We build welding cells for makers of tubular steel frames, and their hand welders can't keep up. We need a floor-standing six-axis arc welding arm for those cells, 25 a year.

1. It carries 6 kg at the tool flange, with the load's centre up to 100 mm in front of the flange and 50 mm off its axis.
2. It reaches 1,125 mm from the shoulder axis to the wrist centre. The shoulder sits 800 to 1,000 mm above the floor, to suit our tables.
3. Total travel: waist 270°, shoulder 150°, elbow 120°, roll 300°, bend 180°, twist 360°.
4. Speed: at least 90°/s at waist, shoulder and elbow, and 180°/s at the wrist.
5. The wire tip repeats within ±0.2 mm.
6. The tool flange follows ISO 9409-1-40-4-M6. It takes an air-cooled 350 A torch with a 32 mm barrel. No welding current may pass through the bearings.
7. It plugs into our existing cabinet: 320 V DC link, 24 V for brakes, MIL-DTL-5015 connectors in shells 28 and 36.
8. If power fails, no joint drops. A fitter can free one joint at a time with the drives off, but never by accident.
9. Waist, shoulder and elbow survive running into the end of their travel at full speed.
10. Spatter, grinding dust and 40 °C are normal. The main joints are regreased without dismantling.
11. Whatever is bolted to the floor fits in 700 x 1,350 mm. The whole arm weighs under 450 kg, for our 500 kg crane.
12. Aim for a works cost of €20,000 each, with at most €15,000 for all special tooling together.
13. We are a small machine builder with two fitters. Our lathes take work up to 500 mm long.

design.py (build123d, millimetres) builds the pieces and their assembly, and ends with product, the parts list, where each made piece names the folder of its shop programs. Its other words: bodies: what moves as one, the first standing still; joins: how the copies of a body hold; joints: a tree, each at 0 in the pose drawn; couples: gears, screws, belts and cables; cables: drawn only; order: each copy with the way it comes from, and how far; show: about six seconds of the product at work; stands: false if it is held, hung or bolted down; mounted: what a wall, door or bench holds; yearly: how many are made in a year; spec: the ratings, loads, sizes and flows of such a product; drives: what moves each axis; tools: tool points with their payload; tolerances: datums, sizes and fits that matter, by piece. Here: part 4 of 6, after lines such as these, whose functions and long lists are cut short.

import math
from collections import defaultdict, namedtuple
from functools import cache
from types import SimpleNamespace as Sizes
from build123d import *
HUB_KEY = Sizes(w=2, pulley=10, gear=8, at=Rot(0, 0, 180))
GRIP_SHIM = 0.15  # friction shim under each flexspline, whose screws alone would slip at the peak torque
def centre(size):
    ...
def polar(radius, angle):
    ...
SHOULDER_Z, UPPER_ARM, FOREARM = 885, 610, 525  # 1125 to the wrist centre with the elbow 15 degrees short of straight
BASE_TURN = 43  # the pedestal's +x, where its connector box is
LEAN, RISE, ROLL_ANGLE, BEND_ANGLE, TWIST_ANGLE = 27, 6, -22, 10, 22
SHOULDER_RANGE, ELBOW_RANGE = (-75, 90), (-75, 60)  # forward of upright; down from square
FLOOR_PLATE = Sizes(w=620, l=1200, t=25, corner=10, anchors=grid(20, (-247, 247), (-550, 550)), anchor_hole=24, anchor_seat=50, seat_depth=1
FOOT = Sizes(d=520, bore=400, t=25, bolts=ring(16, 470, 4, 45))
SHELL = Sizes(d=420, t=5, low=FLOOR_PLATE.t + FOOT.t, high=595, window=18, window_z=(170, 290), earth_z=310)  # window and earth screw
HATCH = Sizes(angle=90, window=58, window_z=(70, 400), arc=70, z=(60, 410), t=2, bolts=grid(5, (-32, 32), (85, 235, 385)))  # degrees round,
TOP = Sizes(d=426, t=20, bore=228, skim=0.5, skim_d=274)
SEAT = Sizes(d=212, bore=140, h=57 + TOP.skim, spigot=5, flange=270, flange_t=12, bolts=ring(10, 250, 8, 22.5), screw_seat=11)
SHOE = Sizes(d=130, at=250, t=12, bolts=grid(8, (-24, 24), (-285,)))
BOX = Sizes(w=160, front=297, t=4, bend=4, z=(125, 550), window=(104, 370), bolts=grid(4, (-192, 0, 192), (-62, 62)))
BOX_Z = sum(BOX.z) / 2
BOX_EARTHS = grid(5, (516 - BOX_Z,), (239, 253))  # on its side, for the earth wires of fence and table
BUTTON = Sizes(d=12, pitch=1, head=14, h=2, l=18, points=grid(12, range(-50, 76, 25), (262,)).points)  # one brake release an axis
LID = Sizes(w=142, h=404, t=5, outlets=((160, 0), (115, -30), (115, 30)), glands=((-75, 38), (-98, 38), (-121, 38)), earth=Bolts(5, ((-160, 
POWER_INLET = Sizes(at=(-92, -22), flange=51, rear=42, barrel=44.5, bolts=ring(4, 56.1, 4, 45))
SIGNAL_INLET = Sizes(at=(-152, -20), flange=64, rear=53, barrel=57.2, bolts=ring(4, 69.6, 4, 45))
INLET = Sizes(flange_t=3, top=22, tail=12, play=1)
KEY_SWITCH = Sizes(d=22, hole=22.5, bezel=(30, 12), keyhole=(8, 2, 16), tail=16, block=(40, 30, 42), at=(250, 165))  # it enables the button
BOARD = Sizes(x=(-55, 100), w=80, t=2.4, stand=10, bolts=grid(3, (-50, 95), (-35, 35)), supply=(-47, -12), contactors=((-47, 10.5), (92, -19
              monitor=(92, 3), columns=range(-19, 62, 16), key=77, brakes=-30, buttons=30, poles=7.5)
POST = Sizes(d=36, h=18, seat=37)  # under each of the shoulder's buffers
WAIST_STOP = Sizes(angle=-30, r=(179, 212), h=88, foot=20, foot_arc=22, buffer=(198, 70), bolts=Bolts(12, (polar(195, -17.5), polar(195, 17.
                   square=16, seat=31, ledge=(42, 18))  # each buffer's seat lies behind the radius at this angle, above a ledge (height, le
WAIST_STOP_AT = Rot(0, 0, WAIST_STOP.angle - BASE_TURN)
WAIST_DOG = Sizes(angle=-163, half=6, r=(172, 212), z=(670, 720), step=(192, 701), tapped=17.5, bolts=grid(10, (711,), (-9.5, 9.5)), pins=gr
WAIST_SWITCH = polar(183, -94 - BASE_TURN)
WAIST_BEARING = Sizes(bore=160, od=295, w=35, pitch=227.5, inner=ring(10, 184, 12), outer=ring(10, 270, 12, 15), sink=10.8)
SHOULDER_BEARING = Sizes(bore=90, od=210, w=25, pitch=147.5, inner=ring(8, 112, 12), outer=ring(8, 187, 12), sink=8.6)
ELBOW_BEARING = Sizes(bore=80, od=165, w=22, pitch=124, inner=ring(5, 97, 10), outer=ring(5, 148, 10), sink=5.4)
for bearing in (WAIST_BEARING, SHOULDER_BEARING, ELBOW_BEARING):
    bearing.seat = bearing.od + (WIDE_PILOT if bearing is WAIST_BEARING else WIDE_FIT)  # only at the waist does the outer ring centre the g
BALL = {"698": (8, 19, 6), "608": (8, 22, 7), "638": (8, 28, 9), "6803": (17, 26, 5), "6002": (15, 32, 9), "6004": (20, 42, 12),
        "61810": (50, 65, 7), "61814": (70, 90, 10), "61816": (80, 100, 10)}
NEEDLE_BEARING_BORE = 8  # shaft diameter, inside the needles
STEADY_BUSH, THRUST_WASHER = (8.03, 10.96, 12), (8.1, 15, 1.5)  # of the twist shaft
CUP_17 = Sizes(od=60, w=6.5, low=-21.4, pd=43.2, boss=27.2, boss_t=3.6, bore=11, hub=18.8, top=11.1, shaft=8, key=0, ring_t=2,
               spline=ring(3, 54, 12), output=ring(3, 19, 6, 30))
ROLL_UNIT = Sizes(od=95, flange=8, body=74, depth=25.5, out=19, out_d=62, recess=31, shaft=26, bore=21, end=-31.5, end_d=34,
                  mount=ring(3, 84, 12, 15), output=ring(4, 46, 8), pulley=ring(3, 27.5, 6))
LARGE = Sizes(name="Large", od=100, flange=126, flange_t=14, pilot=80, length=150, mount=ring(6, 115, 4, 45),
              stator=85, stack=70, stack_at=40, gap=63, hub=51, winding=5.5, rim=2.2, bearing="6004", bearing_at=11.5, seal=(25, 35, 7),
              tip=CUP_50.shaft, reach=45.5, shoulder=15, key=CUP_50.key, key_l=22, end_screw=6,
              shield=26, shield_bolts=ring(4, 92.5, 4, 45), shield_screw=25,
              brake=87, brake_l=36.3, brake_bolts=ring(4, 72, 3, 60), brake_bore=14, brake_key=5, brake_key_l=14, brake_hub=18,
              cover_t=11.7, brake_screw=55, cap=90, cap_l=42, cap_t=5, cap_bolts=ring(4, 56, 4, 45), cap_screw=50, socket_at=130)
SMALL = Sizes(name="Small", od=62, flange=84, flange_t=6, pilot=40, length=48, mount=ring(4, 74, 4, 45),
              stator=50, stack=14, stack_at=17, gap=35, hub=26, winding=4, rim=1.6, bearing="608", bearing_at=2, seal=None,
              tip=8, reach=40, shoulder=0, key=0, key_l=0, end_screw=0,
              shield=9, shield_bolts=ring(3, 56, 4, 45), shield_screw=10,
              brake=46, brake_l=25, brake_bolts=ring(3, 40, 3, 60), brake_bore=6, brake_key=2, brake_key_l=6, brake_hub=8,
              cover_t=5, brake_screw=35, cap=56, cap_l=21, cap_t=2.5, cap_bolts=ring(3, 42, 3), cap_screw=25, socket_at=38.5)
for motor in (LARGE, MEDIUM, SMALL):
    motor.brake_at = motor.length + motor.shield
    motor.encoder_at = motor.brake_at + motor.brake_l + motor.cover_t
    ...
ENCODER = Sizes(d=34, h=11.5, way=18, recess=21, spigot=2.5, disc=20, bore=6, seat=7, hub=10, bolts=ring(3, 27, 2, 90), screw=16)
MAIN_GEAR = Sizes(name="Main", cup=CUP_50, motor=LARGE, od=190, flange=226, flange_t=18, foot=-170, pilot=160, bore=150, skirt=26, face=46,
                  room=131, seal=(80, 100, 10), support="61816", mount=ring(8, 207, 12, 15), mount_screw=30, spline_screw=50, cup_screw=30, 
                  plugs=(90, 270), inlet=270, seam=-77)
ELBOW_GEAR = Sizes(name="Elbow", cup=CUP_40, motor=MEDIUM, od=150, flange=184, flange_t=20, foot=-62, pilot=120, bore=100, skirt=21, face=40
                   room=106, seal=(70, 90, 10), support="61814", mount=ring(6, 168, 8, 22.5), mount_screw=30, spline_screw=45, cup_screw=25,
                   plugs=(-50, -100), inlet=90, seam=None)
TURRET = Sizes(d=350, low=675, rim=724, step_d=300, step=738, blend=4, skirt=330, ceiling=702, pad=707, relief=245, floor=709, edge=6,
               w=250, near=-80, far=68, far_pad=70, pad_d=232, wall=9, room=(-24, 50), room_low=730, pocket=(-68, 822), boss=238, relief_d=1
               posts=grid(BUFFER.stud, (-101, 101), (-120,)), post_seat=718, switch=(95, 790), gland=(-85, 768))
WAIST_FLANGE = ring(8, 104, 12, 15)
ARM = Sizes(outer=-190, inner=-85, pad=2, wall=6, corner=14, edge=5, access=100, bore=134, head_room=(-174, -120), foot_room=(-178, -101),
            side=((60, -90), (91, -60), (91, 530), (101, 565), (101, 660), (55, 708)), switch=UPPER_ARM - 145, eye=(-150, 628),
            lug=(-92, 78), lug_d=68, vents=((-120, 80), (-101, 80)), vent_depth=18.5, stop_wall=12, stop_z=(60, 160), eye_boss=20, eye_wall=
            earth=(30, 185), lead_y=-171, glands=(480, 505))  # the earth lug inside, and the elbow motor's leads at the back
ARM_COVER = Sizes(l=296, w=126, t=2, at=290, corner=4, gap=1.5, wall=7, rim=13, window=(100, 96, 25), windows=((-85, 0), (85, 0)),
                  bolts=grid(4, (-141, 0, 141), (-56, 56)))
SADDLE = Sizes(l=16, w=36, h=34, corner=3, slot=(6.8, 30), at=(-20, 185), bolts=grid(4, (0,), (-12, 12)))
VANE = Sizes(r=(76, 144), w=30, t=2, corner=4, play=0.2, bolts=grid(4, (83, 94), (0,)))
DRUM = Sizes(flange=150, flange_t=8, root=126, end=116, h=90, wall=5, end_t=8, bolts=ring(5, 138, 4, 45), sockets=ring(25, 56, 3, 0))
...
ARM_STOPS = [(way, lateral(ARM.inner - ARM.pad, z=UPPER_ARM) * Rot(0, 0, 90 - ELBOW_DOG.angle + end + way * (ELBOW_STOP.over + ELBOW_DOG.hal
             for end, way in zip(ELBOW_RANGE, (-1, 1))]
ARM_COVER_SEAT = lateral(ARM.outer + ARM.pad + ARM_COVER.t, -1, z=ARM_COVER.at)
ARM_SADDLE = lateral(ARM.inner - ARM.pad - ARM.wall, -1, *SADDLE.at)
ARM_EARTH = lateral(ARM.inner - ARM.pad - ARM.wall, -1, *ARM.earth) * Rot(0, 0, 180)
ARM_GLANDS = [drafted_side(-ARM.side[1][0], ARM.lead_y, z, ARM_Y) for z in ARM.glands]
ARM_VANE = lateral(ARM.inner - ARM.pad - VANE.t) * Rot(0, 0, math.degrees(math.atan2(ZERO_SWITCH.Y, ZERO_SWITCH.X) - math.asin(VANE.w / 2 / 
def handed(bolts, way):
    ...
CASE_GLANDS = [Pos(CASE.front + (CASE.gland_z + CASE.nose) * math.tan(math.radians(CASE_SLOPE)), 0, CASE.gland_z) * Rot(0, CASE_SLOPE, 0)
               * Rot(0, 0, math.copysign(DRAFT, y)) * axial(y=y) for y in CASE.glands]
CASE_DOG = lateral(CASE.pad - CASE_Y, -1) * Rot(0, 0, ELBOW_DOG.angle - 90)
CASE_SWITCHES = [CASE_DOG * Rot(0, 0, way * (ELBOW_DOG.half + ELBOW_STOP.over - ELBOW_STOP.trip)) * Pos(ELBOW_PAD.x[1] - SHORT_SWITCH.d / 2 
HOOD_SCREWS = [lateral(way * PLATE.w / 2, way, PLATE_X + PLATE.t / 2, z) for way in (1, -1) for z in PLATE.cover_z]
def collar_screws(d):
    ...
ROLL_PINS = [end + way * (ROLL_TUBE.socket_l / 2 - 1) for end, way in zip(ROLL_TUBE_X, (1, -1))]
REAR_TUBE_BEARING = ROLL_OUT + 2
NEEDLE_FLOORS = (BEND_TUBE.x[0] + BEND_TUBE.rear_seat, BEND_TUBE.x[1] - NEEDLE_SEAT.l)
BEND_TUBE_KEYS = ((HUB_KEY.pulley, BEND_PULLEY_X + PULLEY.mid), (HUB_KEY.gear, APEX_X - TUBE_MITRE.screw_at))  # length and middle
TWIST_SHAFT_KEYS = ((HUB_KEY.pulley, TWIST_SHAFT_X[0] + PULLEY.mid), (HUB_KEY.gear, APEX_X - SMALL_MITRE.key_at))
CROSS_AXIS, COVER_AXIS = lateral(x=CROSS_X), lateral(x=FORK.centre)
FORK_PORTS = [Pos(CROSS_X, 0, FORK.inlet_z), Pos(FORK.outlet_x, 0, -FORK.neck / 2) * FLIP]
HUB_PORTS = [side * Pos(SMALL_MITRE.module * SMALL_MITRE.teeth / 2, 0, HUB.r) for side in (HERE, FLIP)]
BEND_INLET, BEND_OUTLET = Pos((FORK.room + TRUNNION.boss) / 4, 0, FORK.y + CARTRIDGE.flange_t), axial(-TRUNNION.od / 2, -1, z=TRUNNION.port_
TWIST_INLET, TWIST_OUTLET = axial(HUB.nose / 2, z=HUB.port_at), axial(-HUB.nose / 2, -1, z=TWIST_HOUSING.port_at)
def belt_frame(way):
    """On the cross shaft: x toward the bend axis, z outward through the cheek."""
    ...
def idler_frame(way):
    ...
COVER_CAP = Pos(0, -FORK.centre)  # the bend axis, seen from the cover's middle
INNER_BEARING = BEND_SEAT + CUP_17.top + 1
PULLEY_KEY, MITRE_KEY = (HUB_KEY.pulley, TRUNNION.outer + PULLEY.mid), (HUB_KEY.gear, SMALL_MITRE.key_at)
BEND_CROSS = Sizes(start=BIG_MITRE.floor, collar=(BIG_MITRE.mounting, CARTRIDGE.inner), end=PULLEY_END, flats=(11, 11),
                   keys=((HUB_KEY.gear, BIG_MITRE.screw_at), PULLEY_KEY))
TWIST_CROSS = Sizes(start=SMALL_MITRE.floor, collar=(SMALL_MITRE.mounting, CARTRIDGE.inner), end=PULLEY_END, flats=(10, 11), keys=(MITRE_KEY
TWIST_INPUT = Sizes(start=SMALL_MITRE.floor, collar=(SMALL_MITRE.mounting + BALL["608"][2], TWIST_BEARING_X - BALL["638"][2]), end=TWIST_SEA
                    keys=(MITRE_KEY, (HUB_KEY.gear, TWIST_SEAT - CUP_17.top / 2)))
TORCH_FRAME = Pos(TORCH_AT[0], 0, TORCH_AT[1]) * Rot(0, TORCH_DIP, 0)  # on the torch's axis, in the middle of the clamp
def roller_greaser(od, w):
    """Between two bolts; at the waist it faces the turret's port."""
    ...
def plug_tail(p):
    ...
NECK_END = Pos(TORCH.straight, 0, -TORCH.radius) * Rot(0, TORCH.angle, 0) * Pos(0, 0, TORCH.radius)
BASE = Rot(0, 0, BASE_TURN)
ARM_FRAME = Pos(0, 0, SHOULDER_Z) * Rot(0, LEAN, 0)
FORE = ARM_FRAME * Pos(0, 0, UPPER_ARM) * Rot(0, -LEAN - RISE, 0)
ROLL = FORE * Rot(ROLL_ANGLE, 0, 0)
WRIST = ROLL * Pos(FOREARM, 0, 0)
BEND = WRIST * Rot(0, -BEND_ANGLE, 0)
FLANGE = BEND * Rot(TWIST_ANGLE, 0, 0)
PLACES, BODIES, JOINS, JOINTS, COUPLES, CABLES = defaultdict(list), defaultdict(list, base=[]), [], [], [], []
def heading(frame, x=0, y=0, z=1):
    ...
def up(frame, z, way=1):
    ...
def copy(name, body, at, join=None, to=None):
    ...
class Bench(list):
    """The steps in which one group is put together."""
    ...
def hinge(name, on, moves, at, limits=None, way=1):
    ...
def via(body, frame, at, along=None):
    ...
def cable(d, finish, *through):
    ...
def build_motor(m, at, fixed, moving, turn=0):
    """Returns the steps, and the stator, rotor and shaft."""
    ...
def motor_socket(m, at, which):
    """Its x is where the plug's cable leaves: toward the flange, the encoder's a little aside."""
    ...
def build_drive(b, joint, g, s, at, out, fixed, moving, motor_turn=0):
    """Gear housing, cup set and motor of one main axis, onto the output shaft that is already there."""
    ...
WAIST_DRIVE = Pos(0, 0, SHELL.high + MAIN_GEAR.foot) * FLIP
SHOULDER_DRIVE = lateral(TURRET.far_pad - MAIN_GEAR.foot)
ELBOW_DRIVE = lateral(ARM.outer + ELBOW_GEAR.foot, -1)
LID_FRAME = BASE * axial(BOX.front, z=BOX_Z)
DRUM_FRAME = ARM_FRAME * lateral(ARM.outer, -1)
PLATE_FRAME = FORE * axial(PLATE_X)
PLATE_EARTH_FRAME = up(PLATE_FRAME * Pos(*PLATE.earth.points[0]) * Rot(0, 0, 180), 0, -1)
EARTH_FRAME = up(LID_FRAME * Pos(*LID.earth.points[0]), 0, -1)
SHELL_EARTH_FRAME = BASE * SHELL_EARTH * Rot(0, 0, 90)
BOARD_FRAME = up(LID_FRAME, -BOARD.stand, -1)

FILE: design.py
OUTLETS, INLETS, BOX_GLANDS = ([LID_FRAME * Pos(x, y, LID.t) for x, y in points] for points in (LID.outlets, (POWER_INLET.at, SIGNAL_INLET.at), LID.glands))
BUTTONS, KEY_FRAME = [up(BASE, BOX_Z) * at for at in BOX_BUTTONS], up(BASE, BOX_Z) * BOX_KEY
BOX_PLUGS = [at * Rot(0, 0, 180) for at in OUTLETS]
WAIST_SWITCH_FRAME = up(BASE * Pos(*WAIST_SWITCH), WAIST_DOG.z[0] - SWITCH_12.gap, -1)
SHOULDER_SWITCHES, TURRET_GLAND = [lateral(ARM.inner - ARM.pad + SWITCH_12.gap, 1, *spot) for spot in TURRET_SWITCHES], lateral(TURRET.far, 1, *TURRET.gland)
ELBOW_SWITCH_FRAME = ARM_FRAME * lateral(CASE.pad - CASE_Y - SWITCH_12.gap, -1, z=ARM.switch)
WRIST_SWITCHES = [WRIST * lateral(way * (HUB.nose / 2 + SWITCH_8.gap), way, COVER.switch[1], -COVER.switch[0]) for way in (-1, 1)]
HOSE_PLUG = lateral(-520, -1, -930, 24)
HOSE_CLAMP_FRAME = Pos(-64, -165, 1240) * Rot(0, 36, 0)
DRUM_PLUGS = [DRUM_FRAME * Pos(x, y, DRUM.h) for x, y in DRUM.sockets.points]
MOTORS, FACES = {}, {}


def build_pedestal():
    b, t, top = Bench(), Bench(), BASE * Pos(0, 0, SHELL.high)
    foot = b.fit("Foot", "base", BASE * Pos(0, 0, FLOOR_PLATE.t))
    shell = b.fit("Shell", "base", BASE, join="weld", to=foot)  # all MAG fillet welds
    plate = b.fit("Top plate", "base", top, join="weld", to=shell)
    b.fit("Neck", "base", up(top, TOP.t), join="weld", to=plate)
    box = copy("Connector box", "base", BASE * Pos(0, 0, BOX_Z), "weld", shell)
    b.put([box], LID_FRAME)
    b.put([copy("Box end", "base", up(BASE, z), "weld", box) for z in (BOX.z[0] - BOX.t, BOX.z[1])], LID_FRAME)
    b.put([copy("Name plate", "base", BASE * Rot(0, 0, -90), "glue", shell)], BASE * lateral(way=-1))
    stop, seat = up(top, TOP.t) * WAIST_STOP_AT, up(top, TOP.t - TOP.skim)
    b.fit("Waist stop", "base", stop)
    b.screw(WAIST_STOP.bolts, 35, "base", stop, WAIST_STOP.foot)
    for at in WAIST_BUFFERS:
        b.fit("Waist buffer", "base", stop * at)
    b.switch(SWITCH_12, "base", WAIST_SWITCH_FRAME, top * Pos(*WAIST_SWITCH, TOP.t))
    b.fit("Bearing seat", "base", seat)
    b.screw(SEAT.bolts, 30, "base", seat, SEAT.flange_t)
    b.put([copy("Release button", "base", at) for at in BUTTONS], BUTTONS[0])
    b.fit("Key switch", "base", KEY_FRAME)
    way_in = [[round(length * v, 3) for v in heading(KEY_FRAME, *way)] for length, way in ((55, (0, 0, -1)), (30, (-1, 0, 0)), (200, (0, 1, 0)))]
    b.append({"put": [copy("Key switch block", "base", KEY_FRAME)], "path": way_in})
    for at in BOX_EARTH_SCREWS:
        b.screw(centre(BOX_EARTHS.size), 6, "base", up(BASE, BOX_Z) * at, 0)
    b.fit("Earth lug", "base", SHELL_EARTH_FRAME)
    b.screw(centre(LID.earth.size), 6, "base", SHELL_EARTH_FRAME, 1)

    turret = t.fit("Turret", "turret", HERE)
    rings, seat = Bench(), up(HERE, TURRET.pad, -1)
    rings.put([copy("Waist bearing outer ring", "turret", seat), copy("Waist bearing inner ring", "base", BASE * seat)], seat)
    rings.fit("Grease nipple", "turret", seat * roller_greaser(WAIST_BEARING.od, WAIST_BEARING.w))
    t.add("waist bearing", rings, seat)
    t.screw(WAIST_BEARING.outer, 40, "turret", seat, WAIST_BEARING.w - WAIST_BEARING.sink)
    t.dowels(WAIST_SHAFT.pins, "turret", turret, WAIST_DRIVE, WAIST_SHAFT.face)
    shaft = t.fit("Waist shaft", "turret", WAIST_DRIVE)
    t.screw(WAIST_FLANGE, 30, "turret", WAIST_DRIVE, WAIST_SHAFT.face + WAIST_SHAFT.t)
    t.dowels(WAIST_DOG.pins, "turret", turret, TURRET_DOG, 0)
    t.put([copy("Waist dog", "turret", Rot(0, 0, WAIST_DOG.angle))], TURRET_DOG)
    t.screw(WAIST_DOG.bolts, 35, "turret", TURRET_DOG, WAIST_DOG.step[0] - WAIST_DOG.r[0])
    t.fit("Port plug", "turret", TURRET_PLUG)
    t.fit("Grease nipple", "turret", SHOULDER_NIPPLE)
    for at in TURRET_LIFTS:
        t.fit("Lifting plug", "turret", at)
    b.add("turret", t, HERE)
    b.screw(WAIST_BEARING.inner, 90, "base", top, SEAT.screw_seat, -1)
    MOTORS["waist"], FACES["waist"] = build_drive(b, "waist", MAIN_GEAR, shaft, BASE * WAIST_DRIVE, WAIST_DRIVE, "base", "turret")
    b.put([copy("Hatch", "base", BASE)], BASE * Rot(0, 0, HATCH.angle) * axial())
    for at in HATCH_SCREWS:
        b.screw(centre(HATCH.bolts.size), 8, "base", BASE * at, HATCH.t)
    return b


def build_lid():
    b, board = Bench(), BOARD_FRAME
    b.fit("Box lid", "base", LID_FRAME)
    b.put([copy("Harness socket" + keying, "base", at) for keying, at in zip(KEYINGS, OUTLETS)], LID_FRAME)
    b.put([copy("Gland", "base", at) for at in BOX_GLANDS], LID_FRAME)
    for name, connector, at in zip(("Cabinet connector", "Cabinet signal connector"), (POWER_INLET, SIGNAL_INLET), INLETS):
        b.fit(name, "base", at)
        b.screw(connector.bolts, 10, "base", at, INLET.flange_t)
    b.put([copy("Board spacer", "base", LID_FRAME * Pos(x, y, -BOARD.stand)) for x, y in BOARD.bolts.points], board)
    b.fit("Brake board", "base", board)
    b.screw(BOARD.bolts, 16, "base", board, BOARD.t)
    b.fit("Earth lug", "base", EARTH_FRAME)
    b.screw(LID.earth, 6, "base", LID_FRAME, -1, -1)
    return b

def build_arm(b):
    seat, out = lateral(SHOULDER_SEAT, -1, z=SHOULDER_Z), ARM_FRAME * SHOULDER_DRIVE
    b.put([copy("Shoulder stop", "turret", Pos(x, y, TURRET.post_seat)) for x, y in TURRET.posts.points], HERE)
    b.put([copy("Shoulder buffer", "turret", Pos(x, y, TURRET.post_seat + POST.h)) for x, y in TURRET.posts.points], HERE)
    for at, spot in zip(SHOULDER_SWITCHES, TURRET_SWITCHES):
        b.switch(SWITCH_12, "turret", at, lateral(TURRET.near, -1, *spot))
    b.fit("Gland", "turret", TURRET_GLAND)
    b.fit("Cable eye", "turret", TURRET_EYE * Rot(0, 0, 90))
    b.put([copy("Shoulder bearing outer ring", "turret", seat), copy("Shoulder bearing inner ring", "upper arm", ARM_FRAME * lateral(SHOULDER_SEAT, -1))], seat)
    b.screw(SHOULDER_BEARING.outer, 30, "turret", seat, SHOULDER_BEARING.w - SHOULDER_BEARING.sink)
    hub = b.fit("Shoulder shaft", "upper arm", out, -1)
    b.screw(SHOULDER_BEARING.inner, 25, "upper arm", out, SHOULDER_SHAFT.face + 9, -1)
    MOTORS["shoulder"], FACES["shoulder"] = build_drive(b, "shoulder", MAIN_GEAR, hub, Pos(0, 0, SHOULDER_Z) * SHOULDER_DRIVE, out, "turret", "upper arm")

    a, head = Bench(), ARM_FRAME * Pos(0, 0, UPPER_ARM)
    seat, out = head * lateral(ELBOW_SEAT), FORE * ELBOW_DRIVE
    arm = a.fit("Upper arm", "upper arm", ARM_FRAME)
    a.fit("Shoulder vane", "upper arm", ARM_FRAME * ARM_VANE)
    a.screw(VANE.bolts, 8, "upper arm", ARM_FRAME * ARM_VANE, VANE.t, kind="Button screw")
    a.switch(SWITCH_12, "upper arm", ELBOW_SWITCH_FRAME, ARM_FRAME * lateral(ARM.inner - ARM.pad, z=ARM.switch))
    a.put([copy("Screw plug", "upper arm", ARM_FRAME * at) for at in ARM_VENTS], ARM_FRAME * ARM_VENTS[0])
    a.fit("Grease nipple", "upper arm", ARM_FRAME * ELBOW_NIPPLE)
    a.put([copy("Gland", "upper arm", ARM_FRAME * at) for at in ARM_GLANDS], ARM_FRAME * ARM_GLANDS[0])
    a.fit("Cable eye", "upper arm", ARM_FRAME * ARM_EYE)
    a.put([copy("Elbow bearing outer ring", "upper arm", seat), copy("Elbow bearing inner ring", "forearm", FORE * lateral(ELBOW_SEAT))], seat)
    a.screw(ELBOW_BEARING.outer, 30, "upper arm", seat, ELBOW_BEARING.w - ELBOW_BEARING.sink)
    for (way, at), name in zip(ARM_STOPS, ("Elbow up stop", "Elbow stop")):
        at = ARM_FRAME * at
        a.dowels(handed(ELBOW_STOP.pins, way), "upper arm", arm, at, 0)
        stop = a.fit(name, "upper arm", at)
        a.screw(handed(ELBOW_STOP.bolts, way), 20, "upper arm", at, ELBOW_STOP.seat)
        a.fit("Elbow pad", "upper arm", up(at, ELBOW_PAD.t * (way < 0), way), way, "glue", stop)
    shaft = a.fit("Elbow shaft", "forearm", out, -1)
    a.screw(ELBOW_BEARING.inner, 16, "forearm", out, ELBOW_SHAFT.face + 6, -1)
    reel = a.fit("Cable reel", "forearm", FORE * REEL_FRAME, 1, "glue", shaft)
    a.append({"put": [copy("Cable tie", "forearm", FORE * REEL_FRAME * REEL_TIE, "tie", reel)], "in_place": "tied"})
    MOTORS["elbow"], FACES["elbow"] = build_drive(a, "elbow", ELBOW_GEAR, shaft, head * ELBOW_DRIVE, out, "upper arm", "forearm", 30)
    b.dowels(SHOULDER_SHAFT.pins, "upper arm", hub, ARM_FRAME * lateral(), ARM.inner, -1)
    b.add("upper arm", a, DRUM_FRAME)
    b.screw(SHOULDER_SHAFT.link, 30, "upper arm", ARM_FRAME * lateral(), ARM.foot_room[1] + 2, -1)
    b.fit("Cable drum", "upper arm", DRUM_FRAME)
    b.screw(DRUM.bolts, 20, "upper arm", DRUM_FRAME, DRUM.flange_t)
    b.put([copy("Harness inlet" + keying, "upper arm", at) for keying, at in zip(KEYINGS, DRUM_PLUGS)], DRUM_FRAME)
    b.fit("Earth lug", "upper arm", ARM_FRAME * ARM_EARTH)
    b.screw(centre(LID.earth.size), 6, "upper arm", ARM_FRAME * ARM_EARTH, 1)
    b.fit("Lead saddle", "upper arm", ARM_FRAME * ARM_SADDLE)
    b.screw(SADDLE.bolts, 40, "upper arm", ARM_FRAME * ARM_SADDLE, SADDLE.h)
    b.fit("Arm cover", "upper arm", ARM_FRAME * ARM_COVER_SEAT)
    b.screw(ARM_COVER.bolts, 8, "upper arm", ARM_FRAME * ARM_COVER_SEAT, ARM_COVER.t, kind="Button screw")

    case, side = Bench(), FORE * lateral()
    casting = case.fit("Gear case", "forearm", FORE)
    for at in CASE_SWITCHES:
        case.fit("Overtravel switch", "forearm", up(FORE * at, SHORT_SWITCH.proud, -1), -1)
        case.fit("Switch nut M12", "forearm", up(FORE * at, -CASE.wall, -1), travel=60)
    case.dowels(ELBOW_DOG.pins, "forearm", casting, FORE * CASE_DOG, 0)
    case.fit("Elbow dog", "forearm", FORE * CASE_DOG)
    case.screw(ELBOW_DOG.bolts, 20, "forearm", FORE * CASE_DOG, ELBOW_DOG.seat)
    case.dowels(PLATE.pins, "forearm", casting, FORE * axial(), CASE.rear, -1)
    b.dowels(ELBOW_SHAFT.pins, "forearm", shaft, side, -CASE_Y)
    b.add("gear case", case, side)
    b.screw(ELBOW_SHAFT.link, 25, "forearm", side, CASE.screw_seat)
    b.fit("Side cover", "forearm", up(side, CASE_Y))
    b.screw(SIDE_COVER.bolts, 12, "forearm", side, CASE_Y + SIDE_COVER.t)
    for at in CASE_GLANDS:
        b.fit("Gland", "forearm", FORE * at)
    b.dowels(TUBE.pin, "forearm", casting, FORE * axial(), CASE.front)
    tube = b.fit("Forearm", "forearm", FORE * axial())
    b.screw(TUBE.bolts, 20, "forearm", FORE * axial(), CASE.front + TUBE.flange_t)
    b.dowels(COLLAR.pin, "forearm", tube, FORE * axial(), TUBE.end)


def wrist_motor(name, at, moving, pulley_x=None):
    b, stator, rotor, _ = build_motor(SMALL, at * Rot(0, 0, -90), "forearm", moving, 90)
    MOTORS[name], FACES[name] = [stator, rotor], at * Rot(0, 0, -90)
    b.key(moving, at, HUB_KEY.pulley, MOTOR_KEYS[name != "bend"])
    if pulley_x is None:
        return b, None
    seat = up(at, PLATE_X - pulley_x, -1)
    pulley = b.fit("Motor pulley", moving, seat)
    b.set_screw(moving, seat, PULLEY.mid, SMALL.tip, 5)
    hinge(moving, "forearm", moving, at)
    return b, pulley


def build_cartridge():
    """Roll reducer, roll tube, nested shafts and the three wrist motors: one unit that slides into the gear case."""
    b, hub, spindle, nest, inner, x, roll = Bench(), Bench(), Bench(), Bench(), Bench(), FORE * axial(), ROLL * axial()
    apex, unit = FORE * axial(APEX_X, -1), up(x, ROLL_SEAT)
    b.fit("Reducer bracket", "forearm", up(x, CASE.rear))
    _, output, wave = b.put([copy("Roll reducer housing", "forearm", unit), copy("Roll reducer output", "roll", up(roll, ROLL_SEAT)),
                             copy("Roll reducer input", "roll input", unit)], x)
    b.screw(ROLL_UNIT.mount, 16, "forearm", unit, ROLL_UNIT.flange)
    roll_pulley = b.fit("Roll pulley", "roll input", up(x, ROLL_PULLEY_X), -1)
    b.screw(ROLL_UNIT.pulley, 12, "roll input", x, ROLL_PULLEY_X + 5.2, -1)

    rear = hub.fit("Rear roll flange", "roll", roll)
    tube = spindle.fit("Roll tube", "roll", roll, 1, "glue", rear)
    front = spindle.fit("Front roll flange", "roll", roll, 1, "glue", tube)
    spindle.cross_pins("roll", roll, ROLL_PINS[1], tube)
    bend_tube = nest.fit("Bend tube", "bend tube", x)
    front_tube = nest.fit("Front bend tube", "bend tube", x, 1, "glue", bend_tube)
    nest.fit("Steady bush", "bend tube", up(x, (sum(BEND_TUBE.x) - STEADY_BUSH[2]) / 2), 1, "glue", bend_tube)  # without it the twist shaft would whirl at its top speed
    for floor, way, length in zip(NEEDLE_FLOORS, (-1, 1), (bend_tube, front_tube)):
        seat = up(x, floor, way)
        nest.put([copy("Needle bearing cup", "bend tube", seat, "press", length), copy("Needle bearing needles", "twist rotor", seat)], seat)
    nest.bearing("6803", up(x, NOSE_END - BALL["6803"][2]), 1, ("bend tube", front_tube), ("roll", front))
    nest.key("bend tube", x, *BEND_TUBE_KEYS[1], BALL["6803"][0])
    big = nest.fit("Bend tube mitre gear", "bend tube", apex, -1)
    nest.set_screw("bend tube", apex, TUBE_MITRE.screw_at, BALL["6803"][0], 5)
    hub.bearing("6803", up(x, REAR_TUBE_BEARING), -1, ("bend tube", bend_tube), ("roll", rear))
    b.add("rear roll flange", hub, x)
    b.screw(ROLL_UNIT.output, 16, "roll", roll, ROLL_OUT + ROLL_TUBE.rear_t)
    b.add("roll tube", spindle, x)
    b.cross_pins("roll", roll, ROLL_PINS[0], tube)
    b.add("bend tube", nest, x)
    b.key("bend tube", x, *BEND_TUBE_KEYS[0], BALL["6803"][0])
    # both endless belts go round their pulleys while the rear is open; each motor later enters its belt slid in, and is drawn out to tension it
    belts = {"roll": b.fit("Roll belt", "forearm", up(x, ROLL_PULLEY_X + PULLEY.mid) * Rot(0, 0, 180), -1)}
    bend_pulley = b.fit("Bend tube pulley", "bend tube", up(x, BEND_PULLEY_X), -1)
    b.set_screw("bend tube", x, BEND_PULLEY_X + PULLEY.mid, BALL["6803"][0])
    belts["bend"] = b.fit("Bend belt", "forearm", up(x, BEND_PULLEY_X + PULLEY.mid), -1)
    inner.fit("Twist shaft", "twist rotor", x)
    inner.key("twist rotor", x, *TWIST_SHAFT_KEYS[1])
    small = inner.fit("Small mitre gear", "twist rotor", apex, -1)
    inner.set_screw("twist rotor", apex, SMALL_MITRE.screw_at, NEEDLE_BEARING_BORE)
    inner.fit("Thrust washer", "twist rotor", up(apex, SMALL_MITRE.mounting))
    b.add("twist shaft", inner, x)
    coupling = up(x, TWIST_SHAFT_X[0] - 0.5 - COUPLING.l / 2)
    b.key("twist rotor", x, *TWIST_SHAFT_KEYS[0])
    b.fit("Coupling", "twist rotor", coupling, -1)
    b.set_screw("twist rotor", coupling, COUPLING.l - COUPLING.screw_at, NEEDLE_BEARING_BORE, 6)
    b.fit("Motor plate", "forearm", PLATE_FRAME, -1)
    b.screw(BRACKET.bolts, 16, "forearm", PLATE_FRAME, 5.5, -1)
    b.fit("Motor stool", "forearm", FORE * axial(PLATE_X, -1))
    face = FORE * axial(TWIST_MOTOR_X, -1)
    b.add("twist motor", wrist_motor("twist", face, "twist rotor")[0], face)
    b.screw(SMALL.mount, 55, "forearm", face, SMALL.flange_t)
    b.set_screw("twist rotor", coupling, COUPLING.screw_at, NEEDLE_BEARING_BORE, 6)
    for name, z, pulley_x, driven, body in (("bend", BEND_MOTOR_Z, BEND_PULLEY_X, bend_pulley, "bend tube"), ("roll", ROLL_MOTOR_Z, ROLL_PULLEY_X, roll_pulley, "roll input")):
        face = FORE * axial(PLATE_X, -1, z=z)
        motor, pulley = wrist_motor(name, face, f"{name} rotor", pulley_x)
        b.add(f"{name} motor", motor, face)
        b.screw(SMALL.mount, 16, "forearm", face, SMALL.flange_t)
        COUPLES.append({"follows": f"{name} rotor", "drive": body, "between": [pulley, driven], "belt": belts[name]})
    b.put([copy("Terminal block", "forearm", up(PLATE_FRAME * Pos(0, y), 0, -1)) for y in sorted({y for _, y in PLATE.blocks.points})], x, -1)
    b.screw(PLATE.blocks, 12, "forearm", PLATE_FRAME, -4, -1)
    b.fit("Earth lug", "forearm", PLATE_EARTH_FRAME)
    b.screw(PLATE.earth, 12, "forearm", PLATE_FRAME, -1, -1)
    hinge("roll input", "forearm", "roll input", x)
    COUPLES.append({"follows": "roll input", "drive": "roll", "ratio": -80, "between": [wave, output], "unit": True})
    return b, front, big, small


def build_cross_shaft(name, way, g, gear_name, s):
    b, body, at = Bench(), f"{name} cross", WRIST * lateral(0, way, CROSS_X)
    spin = at * Rot(0, 0, 180 / g.teeth - ROLL_ANGLE)
    cartridge = b.fit("Bearing cartridge", "roll", at)
    shaft = f"{name.capitalize()} cross shaft-1"
    b.bearing("698", up(at, CARTRIDGE.inner), -1, (body, shaft), ("roll", cartridge))
    b.fit(shaft[:-2], body, spin, -1)
    b.bearing("698", up(at, TRUNNION.outer - BALL["698"][2]), 1, (body, shaft), ("roll", cartridge))
    for key in s.keys:
        b.key(body, spin, *key)
    gear = b.fit(gear_name, body, spin, -1)
    b.set_screw(body, spin, g.screw_at, 8)
    pulley = b.fit("Wrist pulley", body, up(spin, TRUNNION.outer))
    b.set_screw(body, spin, TRUNNION.outer + PULLEY.mid, 8, 5)
    hinge(body, "roll", body, at)
    return b, gear, pulley, at


def build_bend_housing():
    """With the whole of axis 6 in its nose."""
    b, s, o, unit, x, out = Bench(), Bench(), Bench(), Bench(), BEND * axial(), FLANGE * axial()
    cup, body, width = up(x, TWIST_SEAT, -1), "twist input", BALL["608"][2]
    housing = b.fit("Bend housing", "bend", BEND)
    for at in HUB_PORTS:
        b.fit("Mitre grease plug", "bend", BEND * at)
    b.fit("Cup grease plug", "bend", x * TWIST_INLET)
    for way in (-1, 1):
        b.bearing("61810", up(BEND * lateral(way=way), TRUNNION.inner), 1, ("bend", housing), ("roll", None))
    shaft = s.fit("Twist input shaft", body, x)
    s.bearing("608", up(x, TWIST_INPUT.collar[0] - width), -1, (body, shaft), ("bend", housing))
    s.bearing("638", up(x, TWIST_INPUT.collar[1]), 1, (body, shaft), ("bend", housing))
    s.fit("Twist input shim", body, up(x, TWIST_BEARING_X))
    s.fit("Twist bearing cup", "bend", x)
    s.key(body, x, *MITRE_KEY)
    gear = s.fit("Small mitre gear", body, x, -1)
    s.set_screw(body, x, SMALL_MITRE.screw_at, 8)
    wave = s.wrist_wave_generator("Twist wave generator", body, cup)
    b.add("twist input", s, x)
    unit.fit("Twist housing", "bend", x)
    unit.fit("Cup grease plug", "bend", x * TWIST_OUTLET)
    cup = up(x * TWIST_HOUSING.spline, TWIST_SEAT, -1)
    unit.fit("Twist circular spline", "bend", cup)
    unit.screw(CUP_17.spline, 12, "bend", cup, CUP_17.w)
    cup = up(out, TWIST_SEAT, -1)
    flange = o.fit("Tool flange", "flange", out)
    o.put([copy("Flange bearing inner ring", "flange", up(x, FLANGE_X[0]), "press", flange), copy("Flange bearing outer ring", "bend", up(x, FLANGE_X[0]))], x, -1)
    o.fit("Wrist friction shim", "flange", up(out, FLANGE_X[0]), -1)
    o.fit("Flange disc", "flange", out, -1)
    o.fit("Wrist friction shim", "flange", up(cup, CUP_17.low - GRIP_SHIM))
    flex = o.fit("Twist flexspline", "flange", cup)
    o.fit("Wrist clamp ring", "flange", up(cup, CUP_17.low + CUP_17.boss_t))
    o.screw(CUP_17.output, 16, "flange", cup, CUP_17.low + CUP_17.boss_t + CUP_17.ring_t)
    unit.add("tool flange", o, x)  # the cup, still round, passes freely into the circular spline, in view from behind
    retainer = unit.fit("Bearing retainer", "bend", x)
    unit.screw(RETAINER.bolts, 30, "bend", x, RETAINER.end)
    unit.fit("Seal {}x{}x{}".format(*RETAINER.seal), "bend", up(x, RETAINER.end, -1), -1, "press", retainer)
    b.add("twist gear", unit, x)
    b.screw(HUB.bolts, 55, "bend", x, RETAINER.end)
    hinge(body, "bend", body, x)
    COUPLES.append({"follows": body, "drive": "twist", "ratio": -50, "between": [wave, flex], "unit": True})
    return b, housing, gear


def build_idler(b, body, at, driver, pulley, belt):
    i, axle = Bench(), up(at, IDLER.t + IDLER.spacer)
    i.fit("Idler bracket", "roll", at)
    i.fit("Idler spacer", "roll", up(at, IDLER.t))
    _, roller = i.put([copy("Idler hub", "roll", axle), copy("Idler roller", body, axle)], at)
    i.screw(centre(IDLER.screw), 20, "roll", axle, IDLER.l)
    b.add(body, i, at * Rot(-90, 0, 0))
    b.screw(IDLER.bolts, 12, "roll", at, IDLER.t)
    hinge(body, "roll", body, at)
    COUPLES.append({"follows": body, "drive": driver, "between": [roller, pulley], "belt": belt, "crossed": True})


def build_trunnion(at):
    t = Bench()
    t.fit("Trunnion", "roll", at)
    t.fit("Cup grease plug", "roll", at * BEND_OUTLET)
    t.fit("Bend bearing shim", "roll", up(at, TRUNNION.inner + BALL["61810"][2]), -1)
    return t


def build_input_cartridge(at, body, name, spin):
    """Its shaft is pressed into the inner bearing while a sleeve still reaches that from behind."""
    c, shaft = Bench(), f"{name}-1"
    cartridge = c.fit("Input cartridge", "roll", at)
    c.fit("Cup grease plug", "roll", at * BEND_INLET)
    c.bearing("698", up(at, INNER_BEARING), -1, (body, shaft), ("roll", cartridge))
    c.fit(name, body, spin, -1)
    c.bearing("698", up(at, TRUNNION.outer - BALL["698"][2]), 1, (body, shaft), ("roll", cartridge))
    return c, shaft


def build_wrist(b, big, small):
    x, near, far = WRIST * axial(), WRIST * lateral(way=-1), WRIST * lateral()
    b.fit("Wrist fork", "roll", WRIST)
    b[-1].update({"from": heading(x)})
    b.screw(ROLL_TUBE.bolts, 70, "roll", x, FORK.screw_seat)
    for at in FORK_PORTS:
        b.fit("Mitre grease plug", "roll", WRIST * at)
    pulleys = {}
    for name, way, g, gear_name, s, pinion, driver in (("bend", -1, BIG_MITRE, "Bend cross mitre gear", BEND_CROSS, big, "bend tube"),
                                                       ("twist", 1, SMALL_MITRE, "Small mitre gear", TWIST_CROSS, small, "twist rotor")):
        steps, gear, pulleys[name], at = build_cross_shaft(name, way, g, gear_name, s)
        b.add(f"{name} cross shaft", steps, at)
        b.screw(CARTRIDGE.bolts, 10, "roll", at, FORK.y + CARTRIDGE.flange_t)
        hinge(driver, "roll", driver, x, way=-1)  # counted from the roll tube; its motor on the forearm adds the roll angle, see the drives
        COUPLES.append({"follows": driver, "drive": f"{name} cross", "ratio": -1, "between": [pinion, gear]})
    steps, housing, twist_gear = build_bend_housing()
    b.add("bend housing", steps, BEND * axial())

    cup, turning = up(near, BEND_SEAT), BEND * lateral(-BEND_SEAT, -1)
    b.fit("Wrist friction shim", "bend", up(turning, CUP_17.low - GRIP_SHIM))
    flex = b.fit("Bend flexspline", "bend", turning)
    b.fit("Wrist clamp ring", "bend", up(turning, CUP_17.low + CUP_17.boss_t))
    b.screw(CUP_17.output, 10, "bend", turning, CUP_17.low + CUP_17.boss_t + CUP_17.ring_t)
    t, body = build_trunnion(near), "bend input"
    t.fit("Bend circular spline", "roll", cup, -1)
    t.screw(CUP_17.spline, 12, "roll", cup, 0, -1)
    b.add("near trunnion", t, near)  # the circular spline passes freely over the cup, which is still round
    b.screw(TRUNNION.bolts, 12, "roll", near, FORK.y, kind="Countersunk screw")
    c, _ = build_input_cartridge(near, body, "Bend input shaft", near)
    wave = c.wrist_wave_generator("Bend wave generator", body, cup)
    b.add("bend input", c, near)  # pushed in by hand, while its shaft is turned
    hinge(body, "roll", body, near)
    COUPLES.append({"follows": body, "drive": "bend", "ratio": -100, "between": [wave, flex], "unit": True})

    body, spin = "twist idler", BEND * lateral() * Rot(0, 0, 180 / SMALL_MITRE.teeth)
    s, shaft = build_input_cartridge(far, body, "Twist idler shaft", spin)
    s.bearing("608", up(far, SMALL_MITRE.mounting), -1, (body, shaft), ("bend", housing))
    s.key(body, spin, *MITRE_KEY)
    gear = s.fit("Small mitre gear", body, spin, -1)
    s.set_screw(body, spin, SMALL_MITRE.screw_at, 8)
    b.add("far trunnion", build_trunnion(far), far)
    b.screw(TRUNNION.bolts, 12, "roll", far, FORK.y, kind="Countersunk screw")
    b.add("twist idler", s, far)
    hinge(body, "bend", body, far)
    COUPLES.append({"follows": body, "drive": "twist input", "ratio": -1, "between": [gear, twist_gear]})

    for name, side, shaft_at, body, way in (("bend", near, near, "bend input", -1), ("twist", far, spin, "twist idler", 1)):
        b.screw(CARTRIDGE.bolts, 10, "roll", side, FORK.y + CARTRIDGE.flange_t)
        b.key(body, shaft_at, *PULLEY_KEY)
        pulley = b.fit("Wrist pulley", body, up(shaft_at, TRUNNION.outer))
        b.set_screw(body, shaft_at, TRUNNION.outer + PULLEY.mid, 8, 5)
        belt = b.fit("Wrist belt", "roll", up(WRIST * belt_frame(way), TRUNNION.outer + PULLEY.mid))
        COUPLES.append({"follows": f"{name} cross", "drive": body, "between": [pulleys[name], pulley], "belt": belt})
        build_idler(b, f"{name} belt roller", WRIST * idler_frame(way), body, pulley, belt)
        at = WRIST * (FLIP if way < 0 else HERE) * COVER_AXIS
        cover = b.fit("Wrist cover", "roll", at)
        b.screw(COVER.bolts, 16, "roll", at, COVER.screw_seat)
        c, seat = Bench(), up(at * COVER_CAP, COVER.boss_y)
        cap = c.fit("Wrist cap", "roll", seat)
        c.append({"put": [o_ring := copy("Cap O-ring", "roll", up(seat, sum(DARK_CAP.groove) / 2), "press", cap)], "in_place": "opened"})
        JOINS.append([o_ring, cover, "press"])
        b.add(f"{name} side cap", c, seat)
        b.switch(SWITCH_8, "roll", WRIST_SWITCHES[way > 0], WRIST * lateral(way * COVER.switch_seat, way, COVER.switch[1], -COVER.switch[0]), 1)
        b.fit("Blanking plug", "roll", WRIST * lateral(way * COVER.switch_seat, way, COVER.switch[1], COVER.switch[0]))
        b.fit("Blanking plug", "roll", at * Pos(COVER.plug))


def build_torch(b):
    x, t = FLANGE * axial(FLANGE_X[1]), FLANGE * TORCH_FRAME
    b.fit("Dowel 6x12", "flange", x * Pos(*TOOL.pin, -TOOL.pin_depth))
    insulator = b.fit("Insulator", "flange", x)
    b.put([copy("Washer M6", "flange", x * Pos(u, v, INSULATOR.floor)) for u, v in TOOL.bolts.points], x)
    b.screw(TOOL.bolts, 16, "flange", x, INSULATOR.floor + INSULATOR.washer[2])
    b.dowels(INSULATOR.pins, "flange", insulator, x, INSULATOR.t)
    holder, = b.put([copy("Torch holder", "flange", t)], x)
    b.screw(INSULATOR.bolts, 20, "flange", x, INSULATOR.t + HOLDER.foot[0])
    b.dowels(HOLDER.pin, "flange", holder, t, -TORCH.grip / 2)
    b.put([copy("Torch body", "flange", t * axial()), copy("Torch neck", "flange", t),
           copy("Torch nozzle", "flange", t * NECK_END * axial(TORCH.reach - TORCH.nozzle_l))], t)
    b.fit("Torch clamp", "flange", t)
    b.screw(HOLDER.bolts, 35, "flange", t, HOLDER.h)


def build_robot():
    hinge("waist", "base", "turret", HERE, [-150 - (90 - BASE_TURN), 150 - (90 - BASE_TURN)])
    hinge("shoulder", "turret", "upper arm", ARM_FRAME * lateral(), [end - LEAN for end in SHOULDER_RANGE])
    hinge("elbow", "upper arm", "forearm", FORE * lateral(), [end + LEAN + RISE for end in ELBOW_RANGE])
    hinge("roll", "forearm", "roll", FORE * axial(), [-170 - ROLL_ANGLE, 170 - ROLL_ANGLE])
    hinge("bend", "roll", "bend", WRIST * lateral(way=-1), [-100 - BEND_ANGLE, 100 - BEND_ANGLE])
    hinge("twist", "bend", "flange", BEND * axial(), [-200 - TWIST_ANGLE, 200 - TWIST_ANGLE])
    b, floor, x = Bench(), up(BASE, FLOOR_PLATE.t), FORE * axial()
    b.fit("Floor plate", "base", BASE)
    b.fit("Locating shoe", "base", floor)
    b.screw(SHOE.bolts, 30, "base", floor, SHOE.t)
    b.add("pedestal", build_pedestal(), BASE)
    b.screw(FOOT.bolts, 45, "base", floor, FOOT.t)
    b.add("lid", build_lid(), LID_FRAME)
    b.screw(BOX.bolts, 10, "base", LID_FRAME, LID.t)
    build_arm(b)
    cartridge, front, big, small = build_cartridge()
    b.add("wrist drives", cartridge, x, -1, 900)
    b.screw(PLATE.bolts, 22, "forearm", PLATE_FRAME, 0, -1)
    for k in range(2):
        b.bearing("61816", up(x, JOURNAL + k * BALL["61816"][2]), 1, ("roll", front), ("forearm", None))
    b.fit("Collar", "forearm", x)
    for at in collar_screws(COLLAR.od):
        b.screw(centre(COLLAR.screw), 12, "forearm", x * at, 0, kind="Button screw")
    build_wrist(b, big, small)
    hood = Bench()
    wrapper = hood.fit("Hood", "forearm", FORE)
    for way in (1, -1):
        hood.put([copy("Hood side", "forearm", FORE * Pos(0, way * (PLATE.w + HOOD.t) / 2), "weld", wrapper)], FORE * lateral(way=way))
    b.add("hood", hood, x, -1)
    for at in HOOD_SCREWS:
        b.screw(centre(HOOD.screw), HOOD.screw_l, "forearm", FORE * at, HOOD.t, kind="Button screw")
    build_torch(b)
    b.put([copy("Angled harness plug" + keying, "base", at) for keying, at in zip(KEYINGS, BOX_PLUGS)], LID_FRAME)
    b.fit("Torch connector", "base", HOSE_PLUG)
    b.put([copy("Hose clamp", "upper arm", HOSE_CLAMP_FRAME)], lateral(way=-1))
    b.put([copy("Harness plug" + keying, "upper arm", at) for keying, at in zip(KEYINGS, DRUM_PLUGS)], DRUM_FRAME)
    return b


ORDER = build_robot()


# ================================================================ cables
PHASES = ("red plastic", "yellow plastic", "blue plastic")
PALE_SHEATH, DARK_SHEATH, GREY_SHEATH, HOSE_SHEATH = "#a9b494 plastic", "black rubber", "#6f8577 plastic", "#2b3a2a rubber"
# the middle of the harness, from the connector box round the foot and up to the shoulder; the free loop takes up the waist's turn
HARNESS = ((346, -35, 290), (348, -80, 165), (345, -170, 68), (235, -290, 48), (80, -400, 48), (-80, -480, 48), (-235, -475, 48), (-352, -410, 95),
           (-356, -366, 256), (-320, -328, 449), (-294, -301, 645))
HARNESS_LAY = 35  # degrees that the strands twist from point to point
DRUM_LOOPS = (((-8, -412, 780), (2, -402, 872)), ((-42, -438, 790), (-62, -470, 850), (-42, -418, 886)), ((2, -432, 740), (10, -412, 828)))
SHOULDER_DROP = ((-62, -58, 1022), (-140, -52, 935), (-222, -50, 760), (-208, -120, 590), (-130, -250, 515), (-45, -385, 480))
# a loop in the upper arm takes up the 133 that the reel pays out: it is 114 across with the forearm right down, and 156 with it right up
ELBOW_LOOP = Sizes(d=143, at=(-4, 335), shift=44, bend_y=-126)

# two leads of 7 cores for power and brakes, encoders, switches: trunk, diameter, sheath, place on the reel, way round the roll tube, hole in the motor plate
ELBOW_LEADS = ((0, LEAD, DARK_SHEATH, -162.5, (((-70, -36, 54), (-1, 0, 0.4)),), -40),
               (0, LEAD, DARK_SHEATH, -155, (((-70, -40, 44), (-1, 0, 0.5)),), -48),
               (1, LEAD, GREY_SHEATH, -147.5, (((-22, -32, 26), (-0.6, 0.4, 1)), ((-70, 5, 72), (-1, 1, 0))), 47),
               (2, 5, DARK_SHEATH, -141, (((-28, -32, 16), (-0.6, 0.3, 1)), ((-74, 0, 62), (-1, 1, 0))), 40))
HOSE = ((535, -60, 1582), (371, -110, 1581), (267, -132, 1575))
# where the hose ends, on the floor
HOSE_DROP = ((40, -160, 1365), (-183, -170, 1052), (-330, -175, 853), (-482, -180, 681), (-720, -185, 520), (-860, -250, 400), (-920, -350, 220), (-930, -440, 60))


def strand(radius, angle, lay=0):
    """One cable of the harness, beside its middle."""
    line, points = [Vector(p) for p in HARNESS], []
    for k, p in enumerate(line):
        along = (line[min(k + 1, len(line) - 1)] - line[max(k - 1, 0)]).normalized()
        across = along.cross(Vector(p.X, p.Y, 0)).normalized()
        u, v = polar(radius, angle + k * lay)
        points.append(via("base", BASE, tuple(p + across.cross(along) * u + across * v)))
    return points


def plug_end(body, at, p, way=1):
    return via(body, at, (p.arm, 0, plug_tail(p)), (way, 0, 0))


def through_gland(body, at, way=1, aside=0):
    return [via(body, at, (aside, 0, z), (0, 0, way)) for z in (-12, 24)][::way]


def tail(body, at, way=1, y=0):
    """On the solder side of a panel socket; way = 1 leaves it."""
    return via(body, at, (0, y, -M25_PLUG.tail), (0, 0, -way))


def switch_end(body, at, s):
    return via(body, at, (0, 0, s.l), (0, 0, -1))


def inlet(k, way=1, x=0, y=0):
    """Behind the cabinet's power (0) or signal (1) connector."""
    return via("base", INLETS[k], (x, y, -INLET.tail), (0, 0, -way))


def terminal(spot, way=1):
    return via("base", BOARD_FRAME, (*spot, BOARD.t), (0, 0, way))


def wire_main_motor(joint, body, m):
    at, brake, encoder = FACES[joint], brake_lead_z(m), encoder_lead_z(m)
    power, wall = motor_socket(m, at, "power"), m.od / 2 - 1.5
    for finish, y in zip(PHASES, (-3, 0, 3)):
        cable(2, finish, via(body, power, (0, -y, -M12_PLUG.tail), (0, 0, -1)), via(body, at, (wall - 13, y, m.socket_at - 8), (0, 0, -1)),
              via(body, at, (wall - 13, y, m.stack_at + m.stack + m.winding), (0, 0, -1)))
    cable(2.5, "grey plastic", via(body, at, (m.cap / 2 - 1.5 - M12_PLUG.tail, 0, encoder), (-1, 0, 0)), via(body, at, (ENCODER.d / 2, 0, encoder - 8), (-1, 0, 0)))
    # the brake's pair leaves the power plug's boot; its two-pole in-line coupling is left off
    cable(WIRE, DARK_SHEATH, via(body, at, (m.brake / 2, 0, brake), (1, 0, 0)), via(body, at, (m.cover / 2 + 2, 0, brake), (1, 0, 0)),
          via(body, at, (wall + plug_tail(M12_PLUG), 0, brake - 18), (0, 0, -1)), via(body, power, (-M12_PLUG.body / 2, 0, plug_tail(M12_PLUG)), (1, 0, 0)))
    return [plug_end(body, motor_socket(m, at, which), M12_PLUG) for which in ("power", "encoder")]


def wire_pedestal():
    base = lambda at, along=None: via("base", BASE, at, along)
    power, encoder = wire_main_motor("waist", "base", LARGE)
    cable(LEAD, DARK_SHEATH, power, base((102, 0, 305), (1, 0, 0)), base((205, 10, 255), (1, 0, -0.5)), inlet(0, -1, -8, 8))
    cable(LEAD, GREY_SHEATH, encoder, base((108, -10, 205), (1, 0, 0)), base((205, 0, 200), (1, 0, 0)), inlet(1, -1, 0, 12))
    cable(4, DARK_SHEATH, inlet(1, 1, 14, 12), base((205, -14, 225), (-1, 0, 0.2)), base((90, -130, 270)), base((-80, -150, 400)),
          base((*WAIST_SWITCH, SHELL.high - 40), (0, 0, 1)), switch_end("base", WAIST_SWITCH_FRAME, SWITCH_12))
    for spot, y in ((BOARD.supply, 8), (BOARD.contactors[0], -2)):
        cable(WIRE, "red plastic", inlet(0, 1, 14, y), base((252, (22 - y + spot[1]) / 2, 262), (0, 0, 1)), via("base", BOARD_FRAME, (*spot, 22), (0, 0, -1)), terminal(spot, -1))
    for k, spot in enumerate((BOARD.contactors[1], BOARD.monitor)):
        cable(WIRE, ("blue plastic", "grey plastic")[k], inlet(k, 1, 8, -10), base((250 - 6 * k, 20, 275), (0, 0, 1)),
              via("base", BOARD_FRAME, (spot[0] - 30, spot[1], 36 + 6 * k), (1, 0, 0)), terminal(spot, -1))
    for row, x in ((BOARD.buttons, -12), (BOARD.brakes, 12)):  # a pair to each of the key's contacts
        cable(WIRE, "red plastic", via("base", KEY_FRAME, (x, 0, -BOX.t - KEY_SWITCH.block[2]), (0, 0, -1)),
              via("base", BOARD_FRAME, (BOARD.key + 40, row / 3, 26), (-1, 0, 0)), terminal((BOARD.key, row), -1))
    waist, shoulder, *arm = [(x, BOARD.brakes) for x in BOARD.columns]
    cable(WIRE, "red plastic", terminal(waist), base((245, -20, 300), (-0.6, 0.3, -1)), base((205, 0, 272), (-1, 0, 0)), base((120, 0, 236), (-1, 0, -0.6)),
          via("base", motor_socket(LARGE, FACES["waist"], "power"), (0, 0, M12_PLUG.h), (0, 0, -1)))
    cable(WIRE, "red plastic", terminal(shoulder), base((240, -14, 295), (0, 0.5, -1)), inlet(0, -1, 6, 14))  # joins the shoulder's power lead
    for k, spot in enumerate(arm):
        cable(WIRE, "red plastic", terminal(spot), base((240 + 4 * k, -28, 400), (0, 0, 1)), base((240 + 4 * k, -12, 455), (0.2, 0.2, 1)), tail("base", OUTLETS[0], -1, 7))
    for x, button in zip(BOARD.columns, BUTTONS):
        for way, finish in ((1, "red plastic"), (-1, "blue plastic")):
            cable(2, finish, via("base", button, (2.5 * way, 0, -BUTTON.l), (0, 0, -1)), terminal((x + way * BOARD.poles / 2, BOARD.buttons), -1))
    cable(WIRE, "green plastic", via("base", EARTH_FRAME, (18, 0, 2.5), (1, 0, 0)), base((272, -5, 228), (0, 1, 0)), inlet(0, -1, -14, 0))
    cable(WIRE, "green plastic", via("base", EARTH_FRAME, (18, 0, 2.5), (1, 0, 0)), base((272, -44, 235), (-0.5, -0.3, 1)), base((228, -46, 292), (-0.6, 0, 1)),
          via("base", SHELL_EARTH_FRAME, (18, 0, 2.5), (-1, 0, 0)))
    for k, outlet in enumerate(OUTLETS):
        cable(10, GREY_SHEATH, inlet(k > 0, 1, 6 * (k == 1), -6 * k), base((248, 28 + 10 * k, 268 - 40 * (k > 0)), (-0.6, 0.2, 1)), base((228, 30 + 12 * k, 340), (0, 0, 1)),
              base((240, (10, 34, -14)[k], (450, 410, 410)[k]), (0.5, -0.3, 1)), tail("base", outlet, -1))
        loop = [via("upper arm", HERE, p) for p in DRUM_LOOPS[k]]
        cable(TRUNK, PALE_SHEATH, plug_end("base", BOX_PLUGS[k], M25_PLUG), *strand(12, 120 * k + 10, HARNESS_LAY), *loop,
              via("upper arm", DRUM_PLUGS[k], (0, 0, M25_PLUG.h), (0, 0, -1)))


def to_box(k, angle, aside=0):
    """Beside the harness, and through a gland in the lid to the cabinet's connector."""
    return [*strand(28, angle)[8:0:-1], *through_gland("base", BOX_GLANDS[k], -1, aside), via("base", BOX_GLANDS[k], (-28, 0, -45 - aside), (-1, 0, 0)),
            inlet(1, -1, 16 - 14 * k - aside, 20) if k else inlet(0, -1, 0, 16)]


def wire_shoulder():
    turret = lambda at, along=None: via("turret", HERE, at, along)
    top = SHOULDER_Z + TURRET.w / 2 + EYE.rise
    runs = [[plug, turret((x, 300, top - 46), (0, -1, 0.15)), turret((x / 2, 100, top - 14), (0, -1, 0.15)), turret((x / 4, -20, top), (0, -1, 0))] + [turret((a, b + x / 4, c)) for a, b, c in SHOULDER_DROP]
            for plug, x in zip(wire_main_motor("shoulder", "turret", LARGE), (18, -18))]
    runs[1].insert(1, turret((-32, 400, top - 78), (0, -1, 0.1)))
    for k, (run, finish) in enumerate(zip(runs, (DARK_SHEATH, GREY_SHEATH))):
        cable(LEAD, finish, *run, *to_box(k, 164 + 16 * k))
    (x, z), level = TURRET.switch, TURRET.gland[1]
    insides = ([turret((x - 30, 22, z - 10), (-1, 0, -0.4)), turret((-55, 18, level - 2), (-1, 0, 0))], [turret((5 - x, 20, z - 10), (0.2, 1, -0.5))])
    for at, inside, way in zip(SHOULDER_SWITCHES, insides, (-1, 1)):  # their glands have seals with two holes
        aside = way * (WIRE / 2 + 0.2)
        outside = [turret((-135, 120, level + 2 * aside), (-1, 0, 0)), turret((-215, 30, 750 + 2 * aside)), *[turret((a - 11 - aside, b, c)) for a, b, c in SHOULDER_DROP[3:]]]
        cable(WIRE, DARK_SHEATH, via("turret", at, (0, 0, SWITCH_12.l), (0, 0, 1)), *inside, *through_gland("turret", TURRET_GLAND, 1, aside), *outside, *to_box(2, 196 + 4 * way, aside))


def block_end(y, z, way):
    """On an end face of a terminal block."""
    return via("forearm", FORE, (PLATE_X - 20, y, z), (0, 0, way))
